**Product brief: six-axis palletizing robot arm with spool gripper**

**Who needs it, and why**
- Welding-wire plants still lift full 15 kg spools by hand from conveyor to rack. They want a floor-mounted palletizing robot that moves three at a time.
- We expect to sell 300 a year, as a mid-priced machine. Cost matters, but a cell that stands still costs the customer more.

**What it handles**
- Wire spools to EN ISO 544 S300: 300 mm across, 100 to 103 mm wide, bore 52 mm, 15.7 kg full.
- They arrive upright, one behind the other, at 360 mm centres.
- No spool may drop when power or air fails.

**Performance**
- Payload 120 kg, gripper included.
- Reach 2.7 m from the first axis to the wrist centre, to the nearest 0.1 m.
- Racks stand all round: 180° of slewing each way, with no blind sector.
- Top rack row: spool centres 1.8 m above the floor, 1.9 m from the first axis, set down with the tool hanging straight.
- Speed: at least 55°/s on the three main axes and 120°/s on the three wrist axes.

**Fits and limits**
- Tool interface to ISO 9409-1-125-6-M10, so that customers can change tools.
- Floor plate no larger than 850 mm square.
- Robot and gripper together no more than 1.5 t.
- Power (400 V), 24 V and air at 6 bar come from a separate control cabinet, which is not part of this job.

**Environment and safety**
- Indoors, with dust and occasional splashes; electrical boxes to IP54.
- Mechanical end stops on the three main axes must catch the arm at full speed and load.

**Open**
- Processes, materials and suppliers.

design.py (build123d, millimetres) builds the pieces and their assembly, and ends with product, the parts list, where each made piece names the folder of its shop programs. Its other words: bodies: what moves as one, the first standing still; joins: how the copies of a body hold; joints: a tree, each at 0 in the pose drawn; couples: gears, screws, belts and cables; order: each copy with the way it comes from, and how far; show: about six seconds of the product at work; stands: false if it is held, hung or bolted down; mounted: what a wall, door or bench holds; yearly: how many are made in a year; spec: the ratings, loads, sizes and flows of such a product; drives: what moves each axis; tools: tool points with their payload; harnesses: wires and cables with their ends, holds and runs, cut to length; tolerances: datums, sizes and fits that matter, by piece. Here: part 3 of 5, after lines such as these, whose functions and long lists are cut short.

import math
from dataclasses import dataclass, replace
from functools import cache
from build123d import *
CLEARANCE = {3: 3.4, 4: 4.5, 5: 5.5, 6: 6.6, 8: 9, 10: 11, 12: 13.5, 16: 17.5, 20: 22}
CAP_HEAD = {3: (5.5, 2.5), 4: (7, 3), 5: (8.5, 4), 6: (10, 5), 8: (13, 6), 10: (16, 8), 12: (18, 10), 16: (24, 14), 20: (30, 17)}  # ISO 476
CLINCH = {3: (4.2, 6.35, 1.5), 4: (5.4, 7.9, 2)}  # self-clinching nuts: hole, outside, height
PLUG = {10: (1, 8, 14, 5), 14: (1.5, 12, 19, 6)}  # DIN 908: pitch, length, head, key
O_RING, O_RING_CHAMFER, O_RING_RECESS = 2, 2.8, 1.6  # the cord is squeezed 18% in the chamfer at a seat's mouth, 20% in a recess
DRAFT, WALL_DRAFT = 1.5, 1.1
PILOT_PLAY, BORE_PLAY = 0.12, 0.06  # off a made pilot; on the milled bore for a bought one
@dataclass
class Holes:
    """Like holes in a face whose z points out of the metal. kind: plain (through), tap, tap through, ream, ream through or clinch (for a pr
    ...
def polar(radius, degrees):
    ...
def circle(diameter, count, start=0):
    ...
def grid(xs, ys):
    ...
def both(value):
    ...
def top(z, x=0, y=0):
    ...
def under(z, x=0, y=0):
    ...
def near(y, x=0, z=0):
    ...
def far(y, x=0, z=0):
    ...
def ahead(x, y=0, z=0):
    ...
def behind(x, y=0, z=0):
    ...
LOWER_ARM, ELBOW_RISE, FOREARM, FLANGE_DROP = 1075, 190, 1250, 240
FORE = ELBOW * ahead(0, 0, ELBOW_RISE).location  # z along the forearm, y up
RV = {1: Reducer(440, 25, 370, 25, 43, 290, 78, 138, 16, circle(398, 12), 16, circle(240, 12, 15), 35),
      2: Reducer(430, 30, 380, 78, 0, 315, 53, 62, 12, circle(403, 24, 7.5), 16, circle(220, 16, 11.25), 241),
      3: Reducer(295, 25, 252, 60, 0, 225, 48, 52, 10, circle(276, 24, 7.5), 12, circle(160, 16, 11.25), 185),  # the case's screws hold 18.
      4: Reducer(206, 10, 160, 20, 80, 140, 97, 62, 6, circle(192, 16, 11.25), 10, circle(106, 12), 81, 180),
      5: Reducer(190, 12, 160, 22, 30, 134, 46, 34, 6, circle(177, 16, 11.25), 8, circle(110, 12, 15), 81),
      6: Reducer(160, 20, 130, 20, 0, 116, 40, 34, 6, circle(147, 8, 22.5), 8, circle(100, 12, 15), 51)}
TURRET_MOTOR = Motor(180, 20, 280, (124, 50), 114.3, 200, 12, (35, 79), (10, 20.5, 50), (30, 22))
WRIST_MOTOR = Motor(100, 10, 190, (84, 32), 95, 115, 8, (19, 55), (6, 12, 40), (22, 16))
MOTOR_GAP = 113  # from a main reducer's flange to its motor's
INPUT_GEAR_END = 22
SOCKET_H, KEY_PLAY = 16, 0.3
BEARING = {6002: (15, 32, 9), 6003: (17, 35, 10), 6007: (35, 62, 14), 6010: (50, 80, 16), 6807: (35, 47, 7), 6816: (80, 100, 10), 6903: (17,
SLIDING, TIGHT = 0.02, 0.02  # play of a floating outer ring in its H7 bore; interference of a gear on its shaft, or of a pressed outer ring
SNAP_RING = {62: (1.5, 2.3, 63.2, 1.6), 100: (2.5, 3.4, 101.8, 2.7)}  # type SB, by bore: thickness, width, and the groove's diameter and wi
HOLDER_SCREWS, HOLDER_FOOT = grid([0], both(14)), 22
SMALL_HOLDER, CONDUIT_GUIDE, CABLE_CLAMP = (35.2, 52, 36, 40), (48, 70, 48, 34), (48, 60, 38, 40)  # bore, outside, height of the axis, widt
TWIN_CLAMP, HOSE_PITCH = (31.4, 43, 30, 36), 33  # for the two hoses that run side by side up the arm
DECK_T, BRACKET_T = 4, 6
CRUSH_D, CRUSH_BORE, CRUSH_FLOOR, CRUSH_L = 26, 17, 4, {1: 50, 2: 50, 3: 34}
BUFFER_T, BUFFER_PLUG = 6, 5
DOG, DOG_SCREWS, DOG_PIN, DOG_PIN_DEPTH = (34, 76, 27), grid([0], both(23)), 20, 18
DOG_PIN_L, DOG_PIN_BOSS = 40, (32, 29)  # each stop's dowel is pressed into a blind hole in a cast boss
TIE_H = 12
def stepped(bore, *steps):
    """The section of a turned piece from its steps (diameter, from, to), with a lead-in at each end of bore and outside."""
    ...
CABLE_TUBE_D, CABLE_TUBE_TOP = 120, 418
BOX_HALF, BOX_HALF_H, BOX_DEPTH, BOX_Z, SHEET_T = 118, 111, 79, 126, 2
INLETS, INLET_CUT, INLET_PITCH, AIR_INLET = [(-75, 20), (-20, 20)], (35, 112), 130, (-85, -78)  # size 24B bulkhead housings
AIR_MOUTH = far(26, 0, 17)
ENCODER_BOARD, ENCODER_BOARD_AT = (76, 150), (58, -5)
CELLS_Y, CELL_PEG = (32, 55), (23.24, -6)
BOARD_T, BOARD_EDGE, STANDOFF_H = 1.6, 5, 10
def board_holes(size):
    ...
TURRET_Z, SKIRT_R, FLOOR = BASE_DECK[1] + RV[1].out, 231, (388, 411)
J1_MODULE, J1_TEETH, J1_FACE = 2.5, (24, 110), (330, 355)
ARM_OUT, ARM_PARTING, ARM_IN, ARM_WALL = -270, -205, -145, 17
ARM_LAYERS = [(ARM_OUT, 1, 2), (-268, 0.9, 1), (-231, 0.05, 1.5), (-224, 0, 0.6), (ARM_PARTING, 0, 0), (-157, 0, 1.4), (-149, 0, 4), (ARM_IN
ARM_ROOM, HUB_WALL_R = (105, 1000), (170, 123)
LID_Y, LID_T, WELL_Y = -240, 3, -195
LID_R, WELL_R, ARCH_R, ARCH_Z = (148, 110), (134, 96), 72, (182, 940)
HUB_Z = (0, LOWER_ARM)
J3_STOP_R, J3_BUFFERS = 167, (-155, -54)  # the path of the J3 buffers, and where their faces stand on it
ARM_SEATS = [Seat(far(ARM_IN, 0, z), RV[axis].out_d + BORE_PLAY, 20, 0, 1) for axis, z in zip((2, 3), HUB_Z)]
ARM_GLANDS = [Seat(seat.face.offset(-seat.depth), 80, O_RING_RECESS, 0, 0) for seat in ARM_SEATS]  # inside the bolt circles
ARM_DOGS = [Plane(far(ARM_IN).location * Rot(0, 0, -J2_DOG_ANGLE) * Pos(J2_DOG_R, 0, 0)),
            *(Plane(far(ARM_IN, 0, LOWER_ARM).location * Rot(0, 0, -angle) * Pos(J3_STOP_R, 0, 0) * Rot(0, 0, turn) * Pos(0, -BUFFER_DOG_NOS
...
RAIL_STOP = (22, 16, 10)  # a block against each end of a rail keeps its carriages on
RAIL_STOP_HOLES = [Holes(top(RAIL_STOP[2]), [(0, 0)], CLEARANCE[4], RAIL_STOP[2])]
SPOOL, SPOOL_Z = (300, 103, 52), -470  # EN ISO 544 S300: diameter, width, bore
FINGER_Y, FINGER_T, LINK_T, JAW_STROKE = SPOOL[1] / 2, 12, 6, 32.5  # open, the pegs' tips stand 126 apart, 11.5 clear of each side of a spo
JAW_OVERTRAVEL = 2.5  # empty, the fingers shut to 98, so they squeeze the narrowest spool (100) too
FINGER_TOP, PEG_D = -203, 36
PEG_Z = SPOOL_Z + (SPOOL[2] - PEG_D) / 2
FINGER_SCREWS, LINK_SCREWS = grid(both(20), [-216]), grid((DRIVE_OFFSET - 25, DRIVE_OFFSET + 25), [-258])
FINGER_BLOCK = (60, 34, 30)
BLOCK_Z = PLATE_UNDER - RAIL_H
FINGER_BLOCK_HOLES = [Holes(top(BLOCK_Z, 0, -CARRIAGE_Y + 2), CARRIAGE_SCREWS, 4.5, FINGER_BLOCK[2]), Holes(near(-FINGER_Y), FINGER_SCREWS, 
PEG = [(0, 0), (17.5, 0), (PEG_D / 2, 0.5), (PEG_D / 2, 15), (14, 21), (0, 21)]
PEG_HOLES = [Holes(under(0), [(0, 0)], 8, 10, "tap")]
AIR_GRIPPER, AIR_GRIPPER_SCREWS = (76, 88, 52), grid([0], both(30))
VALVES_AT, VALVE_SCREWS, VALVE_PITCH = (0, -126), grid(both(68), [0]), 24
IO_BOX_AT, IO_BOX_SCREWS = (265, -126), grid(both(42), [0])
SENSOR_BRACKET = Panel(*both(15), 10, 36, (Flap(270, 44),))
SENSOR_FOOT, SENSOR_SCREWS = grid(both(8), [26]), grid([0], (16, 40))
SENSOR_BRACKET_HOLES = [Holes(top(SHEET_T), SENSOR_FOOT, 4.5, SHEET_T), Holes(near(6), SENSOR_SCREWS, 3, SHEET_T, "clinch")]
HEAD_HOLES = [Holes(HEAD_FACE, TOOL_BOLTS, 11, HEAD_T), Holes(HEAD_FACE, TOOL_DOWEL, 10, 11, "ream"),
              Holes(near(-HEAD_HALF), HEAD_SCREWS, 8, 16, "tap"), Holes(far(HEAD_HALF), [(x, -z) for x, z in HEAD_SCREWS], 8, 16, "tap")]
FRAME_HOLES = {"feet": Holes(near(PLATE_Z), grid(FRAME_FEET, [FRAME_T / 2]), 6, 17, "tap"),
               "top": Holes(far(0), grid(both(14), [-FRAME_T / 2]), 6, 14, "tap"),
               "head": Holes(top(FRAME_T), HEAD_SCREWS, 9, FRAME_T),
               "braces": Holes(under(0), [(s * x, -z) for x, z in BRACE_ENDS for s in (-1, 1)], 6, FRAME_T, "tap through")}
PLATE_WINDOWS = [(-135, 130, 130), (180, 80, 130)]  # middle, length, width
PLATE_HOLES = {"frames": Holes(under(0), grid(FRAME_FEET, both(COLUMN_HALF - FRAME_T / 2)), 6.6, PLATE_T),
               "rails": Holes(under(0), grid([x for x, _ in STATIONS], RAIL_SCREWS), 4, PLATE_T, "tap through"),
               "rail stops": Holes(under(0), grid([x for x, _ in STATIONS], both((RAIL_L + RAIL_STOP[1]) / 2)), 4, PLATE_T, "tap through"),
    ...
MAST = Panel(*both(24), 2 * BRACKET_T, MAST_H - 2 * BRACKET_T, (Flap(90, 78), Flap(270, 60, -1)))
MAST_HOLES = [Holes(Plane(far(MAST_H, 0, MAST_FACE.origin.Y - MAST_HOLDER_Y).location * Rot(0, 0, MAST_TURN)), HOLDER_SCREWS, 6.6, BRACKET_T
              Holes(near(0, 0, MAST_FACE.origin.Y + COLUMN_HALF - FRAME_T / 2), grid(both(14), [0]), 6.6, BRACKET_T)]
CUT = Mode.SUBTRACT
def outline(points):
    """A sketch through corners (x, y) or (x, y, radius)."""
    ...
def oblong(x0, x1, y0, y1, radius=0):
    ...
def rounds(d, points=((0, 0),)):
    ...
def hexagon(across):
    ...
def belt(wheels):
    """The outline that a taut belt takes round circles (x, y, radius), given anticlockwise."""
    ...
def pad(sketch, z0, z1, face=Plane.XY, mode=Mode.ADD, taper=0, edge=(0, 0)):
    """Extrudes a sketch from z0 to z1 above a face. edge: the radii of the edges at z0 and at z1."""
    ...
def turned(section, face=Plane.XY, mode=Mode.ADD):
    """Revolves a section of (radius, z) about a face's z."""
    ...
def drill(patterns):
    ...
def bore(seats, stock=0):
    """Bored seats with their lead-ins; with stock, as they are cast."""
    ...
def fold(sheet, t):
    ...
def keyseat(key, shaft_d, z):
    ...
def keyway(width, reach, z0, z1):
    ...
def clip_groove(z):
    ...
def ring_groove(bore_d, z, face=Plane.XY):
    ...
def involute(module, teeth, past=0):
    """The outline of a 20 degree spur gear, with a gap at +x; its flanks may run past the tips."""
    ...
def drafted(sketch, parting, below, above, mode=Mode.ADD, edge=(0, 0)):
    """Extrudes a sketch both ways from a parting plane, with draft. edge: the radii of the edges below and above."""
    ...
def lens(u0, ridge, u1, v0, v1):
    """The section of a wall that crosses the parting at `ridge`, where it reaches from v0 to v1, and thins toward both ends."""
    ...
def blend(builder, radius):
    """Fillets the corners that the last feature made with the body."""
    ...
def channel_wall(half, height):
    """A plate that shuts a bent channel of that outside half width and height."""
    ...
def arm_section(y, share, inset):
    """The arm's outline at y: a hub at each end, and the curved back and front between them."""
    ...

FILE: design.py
def arm_outside(stock=0):
    depth = LID_Y - ARM_OUT
    with BuildPart() as arm:
        loft([arm_section(*layer) for layer in ARM_LAYERS], ruled=True)
        for z, lid, well, arch in zip(HUB_Z, LID_R, WELL_R, ARCH_Z):
            floor = LID_Y - WELL_Y
            turned([(0, floor + stock), (well - 8 - stock, floor + stock), (well - 6, floor - 2), (well - 1, floor - 2), (well + 1, 0), (lid + 3, 0), (lid + 12, depth + 1), (0, depth + 1)], near(LID_Y, 0, z), CUT)
            pad(belt([(0, z, ARCH_R), (0, arch, ARCH_R)]), 0, depth + 1, near(LID_Y), CUT, taper=-5)
    return arm.part


def arm_room():
    with BuildPart() as room:
        loft([arm_section(ARM_OUT + ARM_WALL, 0.9, 12), arm_section(-220, 0, ARM_WALL + 2), arm_section(ARM_IN - ARM_WALL - 6, 0, ARM_WALL + 2),
              arm_section(ARM_IN - ARM_WALL, 0, ARM_WALL + 8)], ruled=True)
        pad(oblong(*both(300), -300, 0), *ARM_ROOM, mode=Mode.INTERSECT)
        for z, r in zip(HUB_Z, HUB_WALL_R):
            pad(rounds(2 * r), 0, -ARM_OUT, near(0, 0, z), CUT)
        for face in ARM_DOGS:
            pad(oblong(*both(DOG_PIN_BOSS[0] / 2), *both(DOG[1] / 2), 12), -DOG_PIN_BOSS[1], 0, face, CUT)
    return room.part


def make_lower_arm():
    with BuildPart() as arm:
        add(arm_outside())
        add(arm_room(), mode=CUT)
        bore(ARM_SEATS + ARM_GLANDS)
        drill(ARM_HOLES.values())
    return arm.part


def hub_lid(k):
    with BuildPart() as lid:
        pad(rounds(2 * LID_R[k]), 0, LID_T)
        pad(rounds(5.5, LID_SCREWS[k]), 0, LID_T, mode=CUT)
    return lid.part


def make_shoulder_lid():
    return hub_lid(0)


def make_elbow_lid():
    return hub_lid(1)


# ================================================================ elbow

def gear_case_outline():
    return belt([*((x, CASE_CORNER[1], 21) for x in both(CASE_CORNER[0])), *((*at, 68) for at in MOTOR_AT.values())])


def chin_outline(sink=0):
    front = CHIN_FRONT - sink
    foot = front - (CHIN_TOP - CHIN_LOW - sink) * math.tan(math.radians(CHIN_LEAN))
    return outline([(0, CHIN_LOW + sink), (foot, CHIN_LOW + sink, CHIN_R - sink), (front, CHIN_TOP), (0, CHIN_TOP)])


def elbow_peak():
    rear, front = J3_STOPS
    plan = outline([(0, 0), (*polar(J3_STOP_R + 30, front), 5), (CASE_BACK + 6, 140, 20), (CASE_BACK + 6, PEAK[1], 5), (*PEAK, 5), (*polar(J3_STOP_R + CRUSH_D / 2 + 2, rear), 5)])
    section = outline([(0, 0), (0, PEAK_SHELF), (PEAK_SCOOP, PEAK_SHELF, 27), (PEAK_SCOOP, PEAK[1]), (PEAK_Y - PEAK_LEAN, PEAK[1]), (PEAK_Y, PEAK_KNEE, 20), (PEAK_Y, 0)])
    with BuildPart() as peak:
        pad(plan, ELBOW_HALF - CHEEK_T / 2, PEAK_LEAN - PEAK_Y, near(0), taper=DRAFT)
        pad(section, -NOSE_X, NOSE_X, ahead(0), Mode.INTERSECT)
        turned([(0, 0), (PEAK_R - 4, 0), (PEAK_R, -PEAK_Y), (0, -PEAK_Y)], near(0), CUT)
    return peak.part


def elbow_chin():
    """Two drafted halves with round rims, and the belly sunk between them."""
    with BuildPart() as chin:
        pad(chin_outline(), 0, ELBOW_HALF, near(0), taper=DRAFT)
        side = chin.faces().sort_by(Axis.Y)[0]
        fillet(side.edges().filter_by(lambda edge: edge.center().X > 10 and edge.center().Z < CHIN_TOP - 10), CHIN_EDGE)
        mirror(about=Plane.XZ)
        pad(oblong(100, NOSE_X, CHIN_LOW - 10, CHIN_TOP + 10) - chin_outline(BELLY_SINK), *both(BELLY_HALF), near(0), CUT)
    return chin.part


def elbow_outside(stock=0):
    hub, axis = ELBOW_HUB_BACK - J3_FACE.origin.Y, ahead(0, 0, ELBOW_RISE)
    with BuildPart() as housing:
        add(elbow_chin())
        pad(oblong(-10, BAY_X, ELBOW_HUB_BACK - 2, 2 * ELBOW_HALF), CHIN_LOW - 10, CHIN_TOP + 10, mode=CUT)
        pad(oblong(*both(130), CASE_LOW, 60), CASE_SPLIT + stock, NOSE_X, axis, CUT)
        drafted(outline(CHEEK), near(CHEEK_T / 2 - ELBOW_HALF), CHEEK_T / 2, CHEEK_T / 2, edge=(4, 3))
        add(elbow_peak())
        pad(gear_case_outline(), CASE_BACK, CASE_SPLIT + stock, axis, edge=(5, 0))
        turned([(0, stock), (ELBOW_HUB_R, stock), (ELBOW_HUB_R + 2, -hub, 2), (0, -hub)], J3_FACE)
        pad(oblong(*both(92), *both(92), 20), -32, stock, J3_MOTOR_FACE)
        blend(housing, 4)
        for at in MOTOR_AT.values():
            pad(Pos(*at) * oblong(*both(MOTOR_PAD), *both(MOTOR_PAD), 18), MOTOR_FACE - stock, CASE_FLOOR, axis)
        pad(oblong(*DECK_PAD, 10), 340, DECK_Z + stock)
    return housing.part


def elbow_casting(stock=0):
    axis = ahead(0, 0, ELBOW_RISE)
    with BuildPart() as housing:
        add(elbow_outside(stock))
        pad(outline(CHIN_ROOM), 15 - ELBOW_HALF, ELBOW_HALF - CHEEK_T + 2, near(0), CUT, edge=(5, 5))
        pad(oblong(*both(SOCKET_WINDOW[0]), *both(SOCKET_WINDOW[1]), 12), -30, 1, SOCKET_FACE, CUT)
        pad(rounds(190), CASE_FLOOR, NOSE_X, axis, CUT, edge=(3, 0))
        pad(rounds(104, MOTOR_AT.values()), CASE_FLOOR, NOSE_X, axis, CUT, edge=(3, 0))
        turned([(0, -30), (RV[3].pilot / 2 - 4, -30), (RV[3].pilot / 2 - 4, -RV[3].back - 8, 6), (72, -RV[3].back - 8, 10), (50, -RV[3].back - 28), (50, -MOTOR_GAP - 9), (0, -MOTOR_GAP - 9)], J3_FACE, CUT)
        bore([seat for seat in ELBOW_SEATS.values() if seat.d > 50 or not stock], stock)
    return housing.part


def make_elbow_housing():
    with BuildPart() as housing:
        add(elbow_casting())
        drill(ELBOW_HOLES.values())
    return housing.part


def nose_outside(stock=0):
    with BuildPart() as nose:
        pad(gear_case_outline(), CASE_SPLIT - stock, CASE_FRONT, taper=DRAFT, edge=(0, 10))
        turned([(0, CASE_FRONT - 4), (NOSE_CONE[0], CASE_FRONT - 4), (NOSE_CONE[1], CASE_FRONT + 4, 10), (NOSE_CONE[2], NOSE_X + stock), (0, NOSE_X + stock)])
    return nose.part


def nose_casting(stock=0):
    r = NOSE_SEAT.opening / 2
    with BuildPart() as nose:
        add(nose_outside(stock))
        turned([(0, CASE_SPLIT - 9), (r + 12, CASE_SPLIT - 9), (r + 9, NOSE_X - 40, 10), (r, NOSE_X - 28), (r, NOSE_X + 9), (0, NOSE_X + 9)], mode=CUT)
        bore([NOSE_SEAT], stock)
    return nose.part


def make_elbow_nose():
    with BuildPart() as nose:
        add(nose_casting())
        drill(NOSE_HOLES.values())
    return nose.part


def spur_gear(gear):
    gaps = Face(Wire.make_circle(tip(gear.teeth, gear.module) / 2 + 1), [involute(gear.module, gear.teeth, 0.2).outer_wire()])
    with BuildPart() as wheel:
        turned(gear.blank)
        if gear.keyway:
            keyway(*gear.keyway)
        if gear.undercut:
            pad(rounds(gear.undercut[0]), *gear.undercut[1:], mode=CUT)
        drill(gear.holes)
        pad(gaps, *gear.face, mode=CUT)
    return wheel.part


def mitre_gear(gear):
    sections = []
    for along in (gear.cone - gear.face - 1, gear.cone + 1):
        right, left = ([gear.point(along, up, way * half) for up, half in gear.flank] for way in (1, -1))
        sections.append(Face(Wire([Edge.make_line(left[0], right[0]), Edge.make_spline(right), Edge.make_line(right[-1], left[-1]), Edge.make_spline(left[::-1])])))
    with BuildPart() as wheel:
        turned(gear.blank)
        if gear.keyway:
            keyway(*gear.keyway)
        drill(gear.holes)
        gap = loft(sections, ruled=True, mode=Mode.PRIVATE)
        with PolarLocations(0, gear.teeth):
            add(gap, mode=CUT)
    return wheel.part


def make_j1_pinion():
    return spur_gear(GEARS["J1 pinion"])


def make_j4_pinion():
    return spur_gear(GEARS["J4 pinion"])


def make_j5_pinion():
    return spur_gear(GEARS["J5 pinion"])

def make_j6_pinion():
    return spur_gear(GEARS["J6 pinion"])


def make_j4_wheel():
    return spur_gear(GEARS["J4 wheel"])


def make_j5_wheel():
    return spur_gear(GEARS["J5 wheel"])


def make_j6_wheel():
    return spur_gear(GEARS["J6 wheel"])


def make_wrist_spur_gear():
    return spur_gear(GEARS["Wrist spur gear"])


def make_idler_gear():
    return spur_gear(GEARS["Idler gear"])


def make_small_mitre_gear():
    return mitre_gear(MITRES["Small mitre gear"])


def make_j5_mitre_pinion():
    return mitre_gear(MITRES["J5 mitre pinion"])


def make_j5_mitre_wheel():
    return mitre_gear(MITRES["J5 mitre wheel"])


def keyed_shaft(section, key, shaft_d, z, holes=()):
    with BuildPart() as shaft:
        turned(section)
        keyseat(key, shaft_d, z)
        drill(holes)
    return shaft.part


def make_outer_shaft():
    return keyed_shaft(OUTER_SHAFT, LARGE_KEY, TUBE_D, OUTER_KEYS[0])


def make_outer_input_shaft():
    return keyed_shaft(OUTER_INPUT_SHAFT, LARGE_KEY, TUBE_D, OUTER_KEYS[1])


def make_inner_shaft():
    return keyed_shaft(INNER_SHAFT, LONG_KEY, SHAFT_D, INNER_KEY, [DRAW_HOLE])


def make_inner_input_shaft():
    with BuildPart() as shaft:
        turned(INNER_INPUT_SHAFT)
        drill(INNER_INPUT_HOLES)
    return shaft.part


def make_socket_plate():
    with BuildPart() as plate:
        pad(oblong(*both(SOCKET_PLATE[0]), *both(SOCKET_PLATE[1]), 5), 0, SHEET_T)
        for d, points in ((CLEARANCE[5], SOCKET_SCREWS), (20.5, [TOOL_SOCKET_AT]), (14.5, [TOOL_AIR_AT])):
            pad(rounds(d, points), 0, SHEET_T, mode=CUT)
    return plate.part


def make_box_deck():
    with BuildPart() as deck:
        pad(oblong(*DECK), 0, DECK_T)
        drill(DECK_HOLES)
    return deck.part


def make_box_tray():
    with BuildPart() as tray:
        fold(BOX_TRAY, SHEET_T)
        drill(BOX_TRAY_HOLES.values())
    return tray.part


def make_box_wall():
    return channel_wall(UPPER_BOX[0], TUB_H)


def make_hood_gasket():
    x, y = UPPER_BOX[0] + HOOD_EAVE, TUB_HALF + HOOD_EAVE
    with BuildPart() as gasket:
        pad(oblong(*both(x), *both(y), 3), 0, HOOD_GASKET_T)
        pad(oblong(*both(x - HOOD_GASKET_W), *both(y - HOOD_GASKET_W), 3), 0, HOOD_GASKET_T, mode=CUT)
    return gasket.part


def make_box_hood():
    with BuildPart() as hood:
        fold(BOX_HOOD, SHEET_T)
        drill(BOX_HOOD_HOLES)
    return hood.part


# ================================================================ forearm and wrist

def make_forearm_hub():
    with BuildPart() as hub:
        turned(FOREARM_HUB)
        drill(FOREARM_HUB_HOLES)
    return hub.part


def forearm_outside(ends):
    """The forearm's skin between the given root and end sections, with its four ribs and the conduit pad."""
    with BuildPart() as arm:
        turned([*ends[0], *FOREARM_SKIN, *ends[1]])
        for turn, reach in FORE_RIBS.items():
            loft([Rot(0, 0, turn) * near(y).location * oblong(-half, half, FORE_ROOT + 12, end, 3) for y, half, end in ((58, 8, reach), (87, 5, FORE_ROOT + 24))])
        turned([(0, -25), (25, -25), (21, 0, 2), (0, 0)], FORE_PAD)
    return arm.part


def make_forearm():
    r = (FORE_SPIGOT - PILOT_PLAY) / 2
    with BuildPart() as arm:
        add(forearm_outside(([(0, FORE_ROOT - 4), (r - 0.5, FORE_ROOT - 4), (r, FORE_ROOT - 3.5), (r, FORE_ROOT), (FORE_FLANGE_R, FORE_ROOT)], [(FORE_FLANGE_R, FORE_END), (0, FORE_END)])))
        turned([(0, FOREARM_BORE[0][1]), *FOREARM_BORE, (0, FOREARM_BORE[-1][1])], mode=CUT)
        bore([FOREARM_SEAT])
        for z in SCALLOP_Z:
            pad(rounds(2 * SCALLOP_R, circle(2 * SCALLOP_AT, len(FORE_BOLTS), 22.5)), z, z + SCALLOP_W, mode=CUT)
        drill(FOREARM_HOLES.values())
    return arm.part


def wrist_outside(stock=0):
    side, high = NECK[0] / 2, NECK[1] / 2
    lean = side - high * math.tan(math.radians(DRAFT))
    with BuildPart() as housing:
        turned([(0, WRIST_BACK - stock), (FORE_FLANGE_R, WRIST_BACK - stock), (FORE_FLANGE_R + 2, -252, 40), (70, -195, 80), (50, -110), (0, -110)], ahead(0))
        pad(outline([(-lean, -high, 26), (lean, -high, 26), (side, 0), (lean, high, 26), (-lean, high, 26), (-side, 0)]), -215, 0, ahead(0))
        pad(rounds(2 * NOSE_R), -NOSE_HALF - stock, NOSE_HALF + stock, near(0))
    return housing.part


def wrist_casting(stock=0):
    with BuildPart() as housing:
        add(wrist_outside(stock))
        turned([(0, WRIST_BACK + 40), (72, WRIST_BACK + 40, 8), (44, -150, 60), (44, 0), (0, 0)], ahead(0), CUT)
        pad(rounds(J5_SPIGOT + 2), -NOSE_HALF + 8, NOSE_HALF - 11, near(0), CUT)
        bore(WRIST_SEATS.values(), stock)
    return housing.part


def make_wrist_housing():
    with BuildPart() as housing:
        add(wrist_casting())
        drill(WRIST_HOLES.values())
    return housing.part


def swing_body_outside(stock=0):
    """It parts across the middle of both cheeks; the stock on their outer faces thickens toward the parting."""
    slope, (half, low, r0), (_, high, r1) = math.tan(math.radians(WALL_DRAFT)), *GEAR_COVER[1:3]
    gear_cheek = outline([(-half, low, r0), (0, low - half * slope, 80), (half, low, r0), (half, high, r1), (0, high + half * slope, 80), (-half, high, r1)])
    drum_cheek = belt([(0, 0, WRIST_DRUM_R), (-55, -140, 20), (0, -142, 20), (55, -140, 20)])
    with BuildPart() as body:
        turned([(0, J6_Z - stock), (BARREL_R, J6_Z - stock), (BARREL_R, -132, 12), (40, -108), (0, -108)])
        pad(rounds(84), -CHEEK_IN - 5, CHEEK_IN + 5, near(0, 0, LOWER_SHAFT_Z))
        pad(rounds(CARTRIDGE_BOSS[0]), NOSE_HALF - CARTRIDGE_BOSS[1], CHEEK_IN + 5, near(0, 0, LOWER_SHAFT_Z), edge=(8, 0))
        for sketch, turn, out, reach in ((gear_cheek, 0, CHEEK_OUT, half + 1), (drum_cheek, 180, DRUM_OUT, WRIST_DRUM_R + 1)):
            with BuildPart(mode=Mode.PRIVATE) as cheek:
                pad(sketch, CHEEK_IN, out + 2 * stock, near(0), edge=(5, 0))
                pad(lens(-reach, 0, reach, -out - max(stock, 1) - reach * slope, -CHEEK_IN), *both(-J6_Z), mode=Mode.INTERSECT)
            add(cheek.part.rotate(Axis.Z, turn))
        drafted(outline(HAND_EAR), ahead(0), HAND_EAR_HALF, HAND_EAR_HALF, edge=(2, 2))
        pad(rounds(4 * HAND_EAR_HALF), 0, 10, HAND_PAD, CUT)
    return body.part


def swing_body_casting(stock=0):
    with BuildPart() as body:
        add(swing_body_outside(stock))
        pad(rounds(60), J6_Z - 9, LOWER_SHAFT_Z, mode=CUT)
        pad(rounds(120) & oblong(*both(70), 12 - NOSE_HALF, 70), J6_Z, -140, mode=CUT)
        pad(rounds(58), -52, NOSE_HALF - 12, near(0, 0, LOWER_SHAFT_Z), CUT, edge=(8, 0))
        pad(rounds(HAND_SEATS["seal"].opening), CHEEK_IN - 1, CHEEK_OUT + 9, near(0), CUT)
        bore(HAND_SEATS.values(), stock)
        for seat in (HAND_SEATS[name] for name in ("bearing", "cartridge", "J5") if stock):
            pad(rounds(seat.d - 2 * stock), 0, 2 * stock, seat.face, CUT)
    return body.part


def make_swing_body():
    with BuildPart() as body:
        add(swing_body_casting())
        ring_groove(100, CHEEK_RING, near(0))
        drill(HAND_HOLES.values())
    return body.part


def make_input_sleeve():
    with BuildPart() as sleeve:
        turned(INPUT_SLEEVE)
        ring_groove(62, SLEEVE_RING)
        drill(INPUT_SLEEVE_HOLES)
    return sleeve.part


def make_bearing_cartridge():
    with BuildPart() as cartridge:
        turned(CARTRIDGE)
        drill(CARTRIDGE_HOLES)
    return cartridge.part


def make_cross_shaft():
    with BuildPart() as shaft:
        turned(CROSS_SHAFT)
        clip_groove(TRAIN_FACE[1])
        keyseat(SMALL_KEY, SHAFT_D, CROSS_KEY)
        drill(CROSS_SHAFT_HOLES)
    return shaft.part


def make_idler_pin():
    with BuildPart() as pin:
        turned(IDLER_PIN)
        clip_groove(IDLER_CLIP)
    return pin.part


def make_gear_cover():
    with BuildPart() as cover:
        pad(outline(GEAR_COVER), 0, GEAR_COVER_H, edge=(0, GEAR_COVER_EDGE))
        pad(outline(GEAR_ROOM), 0, GEAR_ROOM_H, mode=CUT)
        drill(GEAR_COVER_HOLES)
    return cover.part


def make_drum_cover():
    with BuildPart() as cover:
        turned(DRUM_COVER)
        drill(DRUM_COVER_HOLES)
    return cover.part


def make_tool_flange():
    with BuildPart() as flange:
        turned(TOOL_FLANGE)
        drill(TOOL_FLANGE_HOLES)
    return flange.part


# ================================================================ gripper

def make_gripper_head():
    with BuildPart() as head:
        pad(oblong(*both(COLUMN_HALF), *both(HEAD_HALF)), -HEAD_T, 0)
        turned(stepped(0, (HEAD_SPIGOT[0], -1, HEAD_SPIGOT[1])))
        drill(HEAD_HOLES)
    return head.part


def make_gripper_frame():
    half = [(SPINE_HALF, PLATE_Z), (SPINE_HALF, SPINE_Z, 3), (COLUMN_HALF, SPINE_Z, 6), (COLUMN_HALF, 0, 3)]
    with BuildPart() as frame:
        pad(outline(half + [(-p[0], *p[1:]) for p in half[::-1]]), 0, FRAME_T)
        pad(oblong(*both(50), -128, -67, 8), 0, FRAME_T, mode=CUT)
        drill(FRAME_HOLES.values())
    return frame.part


def make_brace():
    with BuildPart() as brace:
        pad(belt([(0, 0, BRACE_W / 2), (BRACE_L, 0, BRACE_W / 2)]), 0, BRACE_T)
        pad(rounds(6.6, [(0, 0), (BRACE_L, 0)]), 0, BRACE_T, mode=CUT)
    return brace.part


def make_gripper_plate():
    with BuildPart() as plate:
        pad(oblong(*both(PLATE_HALF[0]), *both(PLATE_HALF[1]), 8), 0, PLATE_T)
        for x, length, width in PLATE_WINDOWS:
            pad(oblong(x - length / 2, x + length / 2, *both(width / 2), 15), 0, PLATE_T, mode=CUT)
        drill(PLATE_HOLES.values())
    return plate.part


def make_rail_stop():
    with BuildPart() as block:
        pad(oblong(*both(RAIL_STOP[0] / 2), *both(RAIL_STOP[1] / 2), 2), 0, RAIL_STOP[2])
        drill(RAIL_STOP_HOLES)
    return block.part


def make_finger_block():
    width, depth, height = FINGER_BLOCK
    with BuildPart() as block:
        pad(oblong(*both(width / 2), -FINGER_Y, depth - FINGER_Y), BLOCK_Z - height, BLOCK_Z)
        drill(FINGER_BLOCK_HOLES)
    return block.part


FINGER_HOLES = [Holes(top(FINGER_T), FINGER_SCREWS, 6.6, FINGER_T), Holes(top(FINGER_T), [(0, PEG_Z)], 8.2, FINGER_T)]


def make_finger():
    with BuildPart() as finger:
        pad(outline([(-21, PEG_Z - 22, 16), (21, PEG_Z - 22, 16), (30, -250), (30, FINGER_TOP, 2), (-30, FINGER_TOP, 2), (-30, -250)]), 0, FINGER_T)
        pad(belt([(0, -430, 7), (0, -292, 15)]), 0, FINGER_T, mode=CUT)
        drill(FINGER_HOLES)
    return finger.part


def make_finger_link():
    end = DRIVE_OFFSET + AIR_GRIPPER[0] / 2
    with BuildPart() as link:
        pad(outline([(-30, FINGER_TOP, 2), (-30, -230, 6), (35, -272, 30), (end, -272, 2), (end, -238, 2), (45, -238, 15), (30, -222, 6), (30, FINGER_TOP, 2)]), 0, LINK_T)
        pad(rounds(6.6, FINGER_SCREWS + LINK_SCREWS), 0, LINK_T, mode=CUT)
    return link.part


def make_peg():
    with BuildPart() as peg:
        turned(PEG)
        drill(PEG_HOLES)
    return peg.part


def make_sensor_bracket():
    with BuildPart() as bracket:
        fold(SENSOR_BRACKET, SHEET_T)
        drill(SENSOR_BRACKET_HOLES)
    return bracket.part


def make_conduit_mast():
    with BuildPart() as mast:
        fold(MAST, BRACKET_T)
        drill(MAST_HOLES)
    return mast.part


def bare_board(size, pegs=()):
    with BuildPart() as board:
        pad(oblong(*both(size[0] / 2), *both(size[1] / 2)), 0, BOARD_T)
        pad(rounds(3.2, board_holes(size)), 0, BOARD_T, mode=CUT)
        if pegs:
            pad(rounds(2.6, pegs), 0, BOARD_T, mode=CUT)
    return board.part


def make_encoder_board():
    return bare_board(ENCODER_BOARD, [(s * CELL_PEG[0], y + s * CELL_PEG[1]) for y in CELLS_Y for s in (-1, 1)])


def make_tool_board():
    return bare_board(TOOL_BOARD)


# ================================================================ bought units

def raced(radius, z0, z1, at, half, rise, play=0):
    return [(radius + play, z0), (radius + play, at - half - play), (radius + rise + play, at - half - play),
            (radius + rise + play, at + half + play), (radius + play, at + half + play), (radius + play, z1)]


def case_holes(axis):
    rv = RV[axis]
    if axis in (2, 3):
        return Holes(under(0), rv.case_points, rv.case_bolt, rv.flange, "tap through")
    return Holes(top(rv.flange), rv.case_points, CLEARANCE[rv.case_bolt], rv.flange)


def carrier_holes(axis):
    rv = RV[axis]
    if axis == 5:
        return Holes(under(-rv.back), rv.out_points, 9, rv.back + rv.out, sink=(14, 9))
    return Holes(top(rv.out), rv.out_points, rv.out_bolt, 2 * rv.out_bolt + 2, "tap")


def make_reducer_case(axis):
    rv = RV[axis]
    r, rim_r, end = rv.pilot / 2 - 0.02, rv.od / 2, rv.flange + rv.front
    barrel = rv.barrel / 2 or r
    nose = [(barrel, rv.flange), (barrel, end - 1), (barrel - 1, end)] if rv.front else []
    with BuildPart() as case:
        turned([*raced(rv.out_d / 2, -rv.back, end, rv.flange / 2, 4, 4, 0.04)[::-1], (r - 1, -rv.back), (r, 1 - rv.back), (r, 0), (rim_r - 1, 0), (rim_r, 1),
                (rim_r, rv.flange - 1), (rim_r - 1, rv.flange), *nose])
        drill([case_holes(axis)])
    return case.part


def make_reducer_carrier(axis):
    rv = RV[axis]
    r = rv.out_d / 2 - 0.02
    spigot = [(J5_SPIGOT / 2 - 0.02, rv.out), (J5_SPIGOT / 2 - 0.02, rv.out + 3), (J5_SPIGOT / 2 - 1, rv.out + 4)] if axis == 5 else []
    with BuildPart() as carrier:
        turned([*raced(r, -rv.back, rv.out - 1, rv.flange / 2, 4, 4), (r - 1, rv.out), *spigot,
                *raced(rv.bore / 2, -rv.back, rv.out + (4 if spigot else 0), -10, 3, 3, 0.04)[::-1]])
        drill([carrier_holes(axis), rv.pin(top(rv.out), 10)])
    return carrier.part


def make_centre_gear():
    z0, z1 = TURRET_Z - J1_FACE[1], TURRET_Z - J1_FACE[0]
    with BuildPart() as gear:
        pad(involute(J1_MODULE, J1_TEETH[1]), z0, z1)
        turned([(0, z1), *raced(RV[1].bore / 2, z1, 10, -10, 3, 3), (0, 10)])
        pad(rounds(CABLE_TUBE_D + 4), z0, 10, mode=CUT)
    return gear.part


def make_input_gear(axis, motor):
    shaft_end = motor.shaft[1] - MOTOR_GAP
    with BuildPart() as gear:
        turned(stepped(9, (RV[axis].bore - 2, shaft_end - 62, -14), (30, -14, 0)))
        pad(involute(2, 18), -2, INPUT_GEAR_END)
        pad(rounds(9), -3, INPUT_GEAR_END, mode=CUT)
        pad(rounds(motor.shaft[0]), shaft_end - 62, shaft_end, mode=CUT)
        keyway(motor.key[0], motor.key[1] + KEY_PLAY, shaft_end - 62, shaft_end)
    return gear.part


J4_INPUT_HOLES = Holes(under(J4_HUB_END - NOSE_X), J4_WHEEL_SCREWS, 6, 14, "tap")


def make_j4_input():
    z = J4_HUB_END - NOSE_X
    with BuildPart() as shaft:
        turned([(22, z + 4), (25, z + 4), (25, z), (40, z), (40, z + 14.5), *raced(RV[4].bore / 2, z + 14.5, 80, -10, 3, 3), (22, 80)])
        drill([J4_INPUT_HOLES])
    return shaft.part


def make_j5_input():
    apex = RV[5].out + NOSE_HALF
    with BuildPart() as shaft:
        turned([(0, -20), *raced(RV[5].bore / 2, -20, apex - 53, -10, 3, 3), (SHAFT_D / 2, apex - 53), (SHAFT_D / 2, apex - 33), (8, apex - 32.5), (0, apex - 32.5)])
        drill([pin_hole(SHAFT_D, apex - WHEEL_PIN_Z)])
    return shaft.part


def make_j6_input():
    apex = J6_Z - LOWER_SHAFT_Z
    with BuildPart() as shaft:
        turned([(0, apex + 21), (8, apex + 21), (SHAFT_D / 2, apex + 21.5), (SHAFT_D / 2, apex + MITRE_BACK), *raced(RV[6].bore / 2, apex + MITRE_BACK, 30, -10, 3, 3), (0, 30)])
        drill([pin_hole(SHAFT_D, apex + PIN_Z)])
    return shaft.part


def motor_sockets(motor):
    """The mouths of the power and the encoder socket: on the back of a wrist motor, else on the -x side."""
    if motor is WRIST_MOTOR:
        return [under(-motor.body - motor.cap[1] - SOCKET_H, x) for x in (-18, 20)]
    return [behind(-motor.square / 2 - SOCKET_H, 35, 45 - motor.body), behind(-motor.cap[0] / 2 - 2 * SOCKET_H, 0, -motor.body - motor.cap[1] / 2)]


def rotor_section(motor, play=0):
    journal, core, length = motor.shaft[0] / 2 + 2.5 + play, motor.square / 4 + 10 * play, motor.square
    return [(0, -length - play), (journal, -length - play), (journal, -0.85 * length - play), (core, -0.85 * length - play), (core, play - 0.2 * length), (journal, play - 0.2 * length), (journal, 6)]


def make_motor_stator(motor):
    half = motor.square / 2
    notch = motor.points[0][0] - motor.bolt
    corner = [(half, notch - 4), (half - 4, notch), (notch, notch, motor.bolt), (notch, half - 4), (notch - 4, half)]
    section = [(*tuple(Vector(x, y).rotate(Axis.Z, 90 * k))[:2], *r) for k in range(4) for x, y, *r in corner]
    with BuildPart() as stator:
        pad(oblong(*both(half), *both(half), half / 8), -motor.flange, 0)
        pad(outline(section), -0.66 * motor.body, -motor.flange)
        pad(rounds(1.7 * half), -0.68 * motor.body, -0.66 * motor.body)  # seam between stator and brake
        pad(outline(section), -motor.body, -0.68 * motor.body)
        pad(rounds(motor.cap[0]), -motor.body - motor.cap[1], -motor.body, edge=(6, 0))
        turned([(0, 0), (motor.spigot / 2 - 0.02, 0), (motor.spigot / 2 - 0.02, 4.5), (motor.spigot / 2 - 0.5, 5), (0, 5)])
        for mouth, d in zip(motor_sockets(motor), motor.sockets):
            pad(rounds(d), -2 * SOCKET_H - 4, 0, mouth)
        turned([*rotor_section(motor, 0.04), (0, 6)], mode=CUT)
        drill([Holes(top(0), motor.points, CLEARANCE[motor.bolt], motor.flange)])
    return stator.part


SHAFT_END_HOLE = Holes(top(TURRET_MOTOR.shaft[1]), [(0, 0)], 8, 22, "tap")

def make_motor_rotor(motor):
    (d, length), (width, reach, key) = motor.shaft, motor.key
    with BuildPart() as rotor:
        turned([*rotor_section(motor), (d / 2, 6), (d / 2, length - 1), (d / 2 - 1, length), (0, length)])
        pad(oblong(*both(width / 2), length - 3 - key, length - 3, width / 2 - 0.1), 0, reach, ahead(0))
        if motor is not WRIST_MOTOR:
            drill([SHAFT_END_HOLE])
    return rotor.part


def make_bearing_ring(number, outer):
    d, od, width = BEARING[number]
    race = d / 2 + 0.16 * (od - d)
    seat, way = (od / 2, -0.3) if outer else (d / 2, 0.3)
    recess, land = 0.3 * outer, d / 2 + 0.34 * (od - d)
    side = [(land, recess), (land, 0)] * outer + [(seat + way, 0), (seat, 0.3)]
    with BuildPart() as ring:
        turned([*raced(race, recess, width - recess, width / 2, width / 5, 0.1 * (od - d), 0.03 * outer), *((r, width - z) for r, z in side), *side[::-1]])
    return ring.part


def make_ring(inner, outer, height):
    with BuildPart() as ring:
        turned([(inner / 2, 0), (outer / 2, 0), (outer / 2, height), (inner / 2, height)])
    return ring.part


def make_lip_seal(inner, outer, height):
    r, rim_r = inner / 2, outer / 2
    with BuildPart() as seal:
        turned([(r + 1, 0), (rim_r, 0), (rim_r, height), (rim_r - 2, height), (rim_r - 2, 2), (r + 3, 2), (r + 2.5, height - 2), (r - 0.2, height - 3)])
    return seal.part


def make_o_ring(seat_d):
    with BuildPart() as ring:
        Torus(seat_d / 2 + 0.8, O_RING / 2)
    return ring.part


def make_cap_screw(d, length):
    head, key = CAP_HEAD[d]
    with BuildPart() as screw:
        turned([(0, -length), (d / 2 - 0.4, -length), (d / 2, 0.4 - length), (d / 2, 0), (head / 2, 0), (head / 2, 0.9 * d), (head / 2 - 0.1 * d, d), (0, d)])
        pad(hexagon(key), 0.45 * d, d, mode=CUT)
    return screw.part


def make_button_screw(d, length):
    with BuildPart() as screw:
        turned([(0, -length), (d / 2, -length), (d / 2, 0), (0.95 * d, 0), (0.95 * d, 0.1 * d), (0.75 * d, 0.37 * d), (0.42 * d, 0.55 * d), (0, 0.55 * d)])
        pad(hexagon({4: 2.5, 5: 3}[d]), 0.15 * d, d, mode=CUT)
    return screw.part


def make_set_screw():
    with BuildPart() as screw:
        turned([(0, -8), (1.75, -8), (2.5, -7.25), (2.5, 0), (0, 0)])
        pad(hexagon(2.5), -3, 0, mode=CUT)
    return screw.part


def make_shoulder_screw():
    with BuildPart() as screw:
        turned([(0, -18), (6, -18), (6, 0), (7.98, 0), (7.98, 30), (12, 30), (12, 41), (0, 41)])
        pad(hexagon(8), 35, 41, mode=CUT)
    return screw.part


def make_grease_plug(d):
    pitch, length, head, key = PLUG[d]
    r, root = d / 2, d / 2 - 0.8 * pitch
    with BuildPart() as plug:
        turned([(0, -length), (root, -length), (r, pitch - length), (r, -1.5 * pitch), (root, -1.5 * pitch), (root, 0), (head / 2, 0), (head / 2, 2.5), (head / 2 - 0.5, 3), (0, 3)])
        pad(hexagon(key), -2, 3, mode=CUT)
    return plug.part


def make_eye_bolt():
    with BuildPart() as bolt:
        with Locations(near(0, 0, 31).location):
            Torus(24.5, 7)
        turned([(0, -27), (8, -27), (8, 0), (17.5, 0), (17.5, 6), (12, 12), (0, 12)])
        pad(rounds(40) - rounds(16), -5, 0, mode=CUT)
    return bolt.part


def make_dowel(d, length):
    with BuildPart() as pin:
        turned(stepped(0, (d, 0, length)))
    return pin.part


def make_spring_pin():
    with BuildPart() as pin:
        turned([(1.5, -28), (2, -28), (2.5, -27), (2.5, -1), (2, 0), (1.5, 0)])
        pad(oblong(*both(0.3), -3, 0), -28, 0, mode=CUT)
    return pin.part


def make_key(key):
    with BuildPart() as bar:
        with BuildSketch():
            SlotOverall(key[1], key[0])
        extrude(amount=key[0])
        chamfer(bar.faces().filter_by(Axis.Z).edges(), 0.3)
    return bar.part


def make_circlip():
    with BuildPart() as clip:
        pad(rounds(20.4, [(0, 0.4)]), 0, 1)
        pad(oblong(*both(5), -12, -6, 1), 0, 1)
        pad(rounds(CLIP_GROOVE[0]), 0, 1, mode=CUT)
        pad(oblong(*both(1.2), -13, 0), 0, 1, mode=CUT)
        pad(rounds(1.7, grid(both(3), [-10])), 0, 1, mode=CUT)
    return clip.part


def make_snap_ring(bore_d):
    thickness, width, d, _ = SNAP_RING[bore_d]
    with BuildPart() as ring:
        pad(rounds(d) - rounds(d - 2 * width), 0, thickness)
        pad(oblong(*both(d / 12), -d, 0), 0, thickness, mode=CUT)
    return ring.part


def make_buffer():
    plug = CRUSH_BORE / 2 + 0.1
    with BuildPart() as buffer:
        turned([(0, -BUFFER_PLUG), (plug - 1, -BUFFER_PLUG), (plug, 1 - BUFFER_PLUG), (plug, 0), (CRUSH_D / 2, 0), (CRUSH_D / 2, BUFFER_T, 2), (0, BUFFER_T)])
    return buffer.part


HOLDER_INSERTS = Holes(under(0), HOLDER_SCREWS, 6, 9.5, "tap")


def make_holder(size):
    inner, outer, height, width = size
    with BuildPart() as holder:
        pad(rounds(outer), *both(width / 2), ahead(0, 0, height), edge=(3, 3))
        pad(oblong(*both(width / 2 - 3), *both(HOLDER_FOOT), 4), 0, height)
        mouth, lead, radius = (4, width / 2 - 4, 24) if size == CONDUIT_GUIDE else (1.5, 5, 6)
        flare = [(0, width / 2), (inner / 2 + mouth, width / 2), (inner / 2, width / 2 - lead, radius)]
        turned(flare + [(p[0], -p[1], *p[2:]) for p in flare[::-1]], ahead(0, 0, height), CUT)
        pad(rounds(HOLDER_INSERTS.d, HOLDER_SCREWS), 0, HOLDER_INSERTS.depth, mode=CUT)
    return holder.part


def make_diamond_pin(d):
    """Its head bears only across y, so it clocks a flange and leaves the centring to the pilot."""
    with BuildPart() as pin:
        turned(stepped(0, (d + TIGHT, -10, 0), (d - 0.01, 0, 10)))
        pad(rounds(2 * d) - outline([(0.4 * d, 0), (0, 0.7 * d), (-0.4 * d, 0), (0, -0.7 * d)]), 0, 10, mode=CUT)
    return pin.part


def make_twin_clamp():
    inner, outer, height, width = TWIN_CLAMP
    half = (HOSE_PITCH + outer) / 2
    with BuildPart() as clamp:
        pad(outline([(-HOLDER_FOOT, 0), (HOLDER_FOOT, 0), (half, height - outer / 2, 6), (half, height + outer / 2, 14), (-half, height + outer / 2, 14), (-half, height - outer / 2, 6)]),
            *both(width / 2), ahead(0), edge=(1, 1))
        pad(rounds(inner, grid(both(HOSE_PITCH / 2), [height])), *both(width / 2), ahead(0), CUT)
        pad(rounds(HOLDER_INSERTS.d, HOLDER_SCREWS), 0, HOLDER_INSERTS.depth, mode=CUT)
    return clamp.part


def make_holder_latch(size):
    _, outer, height, _ = size
    with BuildPart() as latch:
        turned([(outer / 2, -8), (outer / 2 + 3, -8, 1), (outer / 2 + 3, 8, 1), (outer / 2, 8)], ahead(0, 0, height))
        pad(oblong(*both(10), *both(40)), 0, height - 14, mode=CUT)
    return latch.part


def make_conduit_gland():
    with BuildPart() as gland:
        pad(belt([(-35, 0, 7), (0, -6, 24), (35, 0, 7), (0, 6, 24)]), 0, 4)
        turned([(0, 4), (25, 4), (25, 14), (28, 16), (28, 44, 3), (0, 44)])
        pad(rounds(SMALL_HOLDER[0]), 0, 44, mode=CUT)
        pad(rounds(4.5, BOX_TRAY_HOLES["gland screws"].points), 0, 4, mode=CUT)
    return gland.part


def make_grommet():
    with BuildPart() as grommet:
        turned([(7, -5), (14, -5), (14, -SHEET_T), (11, -SHEET_T), (11, 0), (14, 0), (14, 3), (7, 3)])
    return grommet.part


def make_tie_mount():
    with BuildPart() as mount:
        pad(oblong(-8, 30, *both(9), 2), 0, 3)
        pad(oblong(10, 30, *both(9), 2), 0, TIE_H)
        pad(oblong(15, 25, *both(9)), 5, 9, mode=CUT)
        pad(rounds(5.5), 0, 3, mode=CUT)
    return mount.part


def make_standoff():
    with BuildPart() as post:
        pad(rounds(CLINCH[3][0] + 0.04), -SHEET_T, STANDOFF_H)
        pad(rounds(3), STANDOFF_H - 6, STANDOFF_H, mode=CUT)
    return post.part


def make_clinch_nut(d):
    hole, outside, height = CLINCH[d]
    with BuildPart() as nut:
        turned([(d / 2, -1.4), (hole / 2 + 0.02, -1.4), (hole / 2 + 0.02, 0), (outside / 2, 0), (outside / 2, height), (d / 2, height)])
    return nut.part


def make_inlet():
    half = INLET_CUT[1] / 2
    with BuildPart() as inlet:
        pad(oblong(*both(21.5), *both(INLET_PITCH / 2 + 5), 4), 0, 4)
        pad(oblong(*both(20), *both(half + 3.5), 4), 4, 28)
        pad(oblong(*both(17), *both(half - 0.5), 2), -12, 0)
        pad(rounds(4.5, grid(both(16), both(INLET_PITCH / 2))), 0, 4, mode=CUT)
    return inlet.part


def make_inlet_hood():
    with BuildPart() as hood:
        pad(oblong(*both(21.5), *both(INLET_CUT[1] / 2 + 4), 6), 28, 78, edge=(0, 5))
        pad(hexagon(36), 78, 86)
        pad(rounds(34), 86, 98, edge=(0, 4))
    return hood.part


def make_air_inlet():
    with BuildPart() as union:
        pad(hexagon(19), 0, 5)
        pad(rounds(14), -20, 24)
        pad(rounds(15), -AIR_MOUTH.origin.Y, 0, AIR_MOUTH)
    return union.part


def make_tool_socket():
    with BuildPart() as socket:
        pad(hexagon(25), 0, 5)
        pad(rounds(23), 5, TOOL_SOCKET_H)
        pad(rounds(20), -14, 0)
    return socket.part


def make_nut(d, across, height):
    with BuildPart() as nut:
        pad(hexagon(across), 0, height)
        pad(rounds(d), 0, height, mode=CUT)
    return nut.part


def make_hose_union():
    with BuildPart() as union:
        pad(oblong(*both(14), *both(20), 2), 0, 8)
        pad(oblong(*both(14), *both(10), 2), 0, 44)
        pad(rounds(14), *both(28), ahead(0, 0, 34))
        pad(rounds(4.5, BOX_TRAY_HOLES["union"].points), 0, 8, mode=CUT)
    return union.part


def rail_section(play=0):
    w, n = 7.5 + play, 5.5 + play
    half = [(w, -play), (w, 6.75), (n, 8.7), (n, 10.2), (w, 12), (w, 15 + play)]
    return outline(half + [(-x, z) for x, z in half[::-1]])


def make_rail():
    with BuildPart() as rail:
        pad(rail_section(), *both(RAIL_L / 2), near(0))
        drill([Holes(top(15), grid([0], RAIL_SCREWS), 4.5, 15, sink=(7.5, 5.3))])
    return rail.part


CARRIAGE_HOLES = Holes(top(RAIL_H), CARRIAGE_SCREWS, 4, 6, "tap")


def make_carriage():
    with BuildPart() as carriage:
        pad(oblong(*both(17), *both(19.7)), 4.3, RAIL_H)
        pad(oblong(*both(16.5), *both(30.7)), 4.3, RAIL_H - 1)
        pad(rail_section(0.06), *both(31), near(0), CUT)
        drill([CARRIAGE_HOLES])
    return carriage.part


AIR_GRIPPER_HOLES = Holes(top(0), AIR_GRIPPER_SCREWS, 6, 12, "tap")
JAW_OUT = FINGER_Y + FINGER_T
JAW_HOLES = Holes(near(-JAW_OUT, -DRIVE_OFFSET, -PLATE_UNDER), LINK_SCREWS, 6, 14, "tap through")
PISTON_AT, RACK_AT, PISTON = (-19, -17), (19, -41), (-20, -10)
AIR_PORTS = [ahead(AIR_GRIPPER[0] / 2 + 10, y, -14) for y in (14, 32)]


def make_air_gripper_body():
    width, length, height = AIR_GRIPPER
    with BuildPart() as body:
        pad(oblong(*both(width / 2), -height, 0, 3), *both(length / 2), near(0))
        for face in (near(0), Plane(Rot(0, 0, 180) * near(0).location)):
            pad(rounds(25, [PISTON_AT]), PISTON[0] - JAW_OVERTRAVEL, PISTON[1] + JAW_STROKE, face, CUT)
            pad(rounds(12.1, [PISTON_AT, RACK_AT]), *both(length / 2), face, CUT)
        for port in AIR_PORTS:
            pad(rounds(10), -11, 0, port)
        drill([AIR_GRIPPER_HOLES])
    return body.part


def make_air_gripper_jaw():
    with BuildPart() as jaw:
        pad(oblong(*both(AIR_GRIPPER[0] / 2), -100, -6, 3), JAW_OUT - 14, JAW_OUT, near(0))
        pad(rounds(12, [PISTON_AT, RACK_AT]), *both(JAW_OUT - 5), near(0))
        pad(rounds(24.9, [PISTON_AT]), *PISTON, near(0))
        pad(rounds(16, [(s * x, z) for x, z in (PISTON_AT, RACK_AT) for s in (-1, 1)]), JAW_OUT - 6, JAW_OUT, near(0), CUT)
        pad(rounds(13, [(-x, z) for x, z in (PISTON_AT, RACK_AT)]), JAW_OUT - 14, JAW_OUT, near(0), CUT)  # the other jaw's rods end in these when it is shut
        drill([JAW_HOLES])
    return jaw.part


VALVE_X = [k * VALVE_PITCH - 12 for k in (-1, 0, 1)]
VALVE_PORTS = [[far(20, x, z) for z in (48, 68)] for x in VALVE_X]
VALVE_AIR, VALVE_VENT, VALVE_SOCKET = top(62, -56), near(-22, -56, 30), ahead(48, 0, 40)


def make_valve_island():
    with BuildPart() as island:
        pad(oblong(*both(78), *both(20), 2), 0, 18)
        for x in VALVE_X:
            pad(oblong(x - 9, x + 9, -18, 12, 2), 18, 88, edge=(0, 1.5))
        for port in sum(VALVE_PORTS, []):
            pad(rounds(10), -9, 0, port)
        pad(oblong(24, 40, *both(16), 2), 18, 60)
        pad(rounds(12), -9, 0, VALVE_SOCKET)
        pad(rounds(4.5, VALVE_SCREWS), 0, 18, mode=CUT)
    return island.part


def make_check_valve():
    """It stands in the valve island's inlet; its vent button looks out over the plate's edge."""
    with BuildPart() as valve:
        pad(rounds(14), -44, 0, VALVE_AIR)
        pad(rounds(10), -22, 0, VALVE_VENT)
    return valve.part


IO_INLET, IO_VALVES, IO_SENSORS = behind(-58, 0, 14), top(32, -26), [top(32, x) for x in (-6, 10, 26)]


def make_io_box():
    with BuildPart() as box:
        pad(oblong(*both(50), *both(15), 4), 0, 24, edge=(0, 2))
        for socket, d in ((IO_INLET, 12), (IO_VALVES, 12), *((s, 8) for s in IO_SENSORS)):
            pad(rounds(d), -10, 0, socket)
        drill([Holes(top(24), IO_BOX_SCREWS, 4.5, 24, sink=(8, 6))])
    return box.part


SENSOR_SOCKET = near(-14, 0, 28)


def make_sensor():
    with BuildPart() as sensor:
        pad(oblong(*both(11), 4, 50, 2), *both(6), near(0))
        pad(rounds(8), -9, 0, SENSOR_SOCKET)
        pad(rounds(3.4, SENSOR_SCREWS), *both(6), near(0), CUT)
    return sensor.part


def make_spool():
    r, half, hole = (v / 2 for v in SPOOL)
    side = [(hole, half), (hole + 8, half), (hole + 10, half - 14), (100, half - 14), (104, half), (r - 8, half - 2), (r - 6, half), (r, half), (r, half - 6), (r - 12, half - 6)]
    with BuildPart() as spool:
        turned(side + [(x, -z) for x, z in side[::-1]])
        with BuildSketch(top(half - 3), under(3 - half)):  # the flanges' ribs
            with PolarLocations(r - 24, 40):
                Rectangle(36, 3)
        extrude(amount=2.9)
    return spool.part


# ================================================================ places and order of assembly

PLACES, BODIES, JOINS, SCREWS, O_RINGS = {}, {"frame": []}, [], set(), set()
UP, DOWN = (0, 0, 1), (0, 0, -1)
PORTS = "grease", "drain"


def point(frame, *p):
    return [round(v, 3) for v in (frame * Pos(*(p or (0, 0, 0)))).position]


def way(frame, *v):
    return [round(c, 6) for c in (frame * Pos(*(v or UP))).position - frame.position]


def fit(piece, body, *places):
    """Enters copies of a piece on a body, and gives their names."""
    known = PLACES.setdefault(piece, [])
    names = [f"{piece}-{len(known) + k + 1}" for k in range(len(places))]
    known += places
    BODIES.setdefault(body, []).extend(names)
    return names


def put(names, frame=None, direction=UP, travel=60):
    return {"put": names, "from": way(frame, *direction), "travel": travel} if frame else {"put": names}


def mount(piece, body, frame, direction=UP, travel=60):
    return put(fit(piece, body, frame), frame, direction, travel)


def group(name, steps, frame, direction, travel):
    return [{"group": name, "steps": steps}, put(["@" + name], frame, direction, travel)]


def join(names, other, how):
    JOINS.extend([name, other, how] for name in names)
    return names


def latest(piece):
    return f"{piece}-{len(PLACES[piece])}"


def screws(body, frame, holes, lift, d, length, kind="Screw"):
    """Screws in a pattern of holes, their heads `lift` above its face."""
    SCREWS.add((kind, d, length))
    places = [frame * place for place in holes.places(lift)]
    return put(fit(f"{kind} M{d}x{length}", body, *places), places[0], UP, length + 1)


def from_the_side(step, axis):
    """Splits a step whose copies must first be brought in sideways, toward the z of a frame."""
    steps = []
    for name in step["put"]:
        piece, number = name.rsplit("-", 1)
        x, y, _ = (axis.inverse() * PLACES[piece][int(number) - 1]).position
        steps.append({**step, "put": [name], "path": [[step["travel"] * c for c in step["from"]], way(axis, 2 * x, 2 * y, 0)]})
    return steps


def dowels(size, body, frame, holes, piece, depth=10):
    places = [frame * place for place in holes.places(-depth)]
    return put(join(fit(f"Dowel {size}", body, *places), latest(piece), "press"), places[0], UP, depth + 2)


def diamond_pin(body, frame, holes, piece):
    """Pressed into the last of the holes, with its narrow way toward the pilot."""
    x, y = holes.points[-1]
    return pressed(f"Diamond pin {holes.d}x20", body, frame * holes.places()[-1] * Rot(0, 0, math.degrees(math.atan2(y, x))), piece, travel=12)


def flange_pins(frame, holes, piece):
    return [dowels("10x20", "forearm", frame, replace(holes, points=holes.points[:1]), piece), diamond_pin("forearm", frame, holes, piece)]


def output_pin(axis, body):
    carrier = f"J{axis} reducer carrier"
    return diamond_pin(body, PLACES[carrier][0], RV[axis].pin(top(RV[axis].out)), carrier)


def flange_screws(frame, holes):
    """The screws of one of the forearm's flanges, on their washers."""
    places = [frame * place for place in holes.places(FORE_FLANGE_T)]
    steps = put(fit("Washer M10", "forearm", *places), places[0], UP, 2), screws("forearm", frame, holes, FORE_FLANGE_T + WASHER_T, 10, 35)
    return [single for step in steps for single in from_the_side(step, FORE)]


def pressed(piece, body, frame, onto, direction=UP, travel=60, how="press"):
    step = mount(piece, body, frame, direction, travel)
    join(step["put"], latest(onto), how)
    return step


def gasket(piece, body, frame, cover, travel=10):
    """A self-adhesive gasket, which stays on its cover."""
    return pressed(piece, body, frame, cover, UP, travel, "glue")


def plugs(body, frame, holes):
    places = [frame * place for place in holes.places()]
    return put(fit("Grease plug" if holes.d == 10 else "Gallery plug", body, *places), places[0], UP, PLUG[holes.d][1])


def o_ring(body, frame, seat):
    O_RINGS.add(seat.d)
    return mount(f"O ring {int(seat.d)}", body, frame * seat.face.location * Pos(0, 0, -0.82), UP, 10)


def face_seal(body, frame, recess):
    return o_ring(body, frame, replace(recess, d=recess.d - 1.8 * O_RING))


def clinch_nuts(body, frame, holes, sheet):
    """Nuts pressed into the back of a sheet."""
    places = [frame * place * Rot(180, 0, 0) for place in holes.places(-holes.depth)]
    return put(join(fit(f"Clinch nut M{holes.d}", body, *places), latest(sheet), "press"), places[0], UP, 5)


def bearing(number, frame, shaft, housing, direction=UP, travel=20):
    """shaft, housing: the body of each ring, and the copy that it is pressed to; a ring that floats has none."""
    # journals are ground to k5, and plain bores are J7; both are drawn size on size
    rings = []
    for ring, (body, copy) in (("inner", shaft), ("outer", housing)):
        rings += fit(f"Bearing {number} {ring}", body, frame)
        if copy:
            join(rings[-1:], copy, "press")
    return put(rings, frame, direction, travel)


def key(size, body, frame, shaft_d, z):
    return mount(f"Key {size[0]}x{size[1]}", body, frame * ahead(shaft_d / 2 - size[2], 0, z).location * Rot(0, 0, 90), UP, 6)


def set_screw(body, frame, gear):
    hole = gear.holes[0]
    return mount("Set screw", body, frame * hole.places(8 - hole.depth)[0], UP, 12)
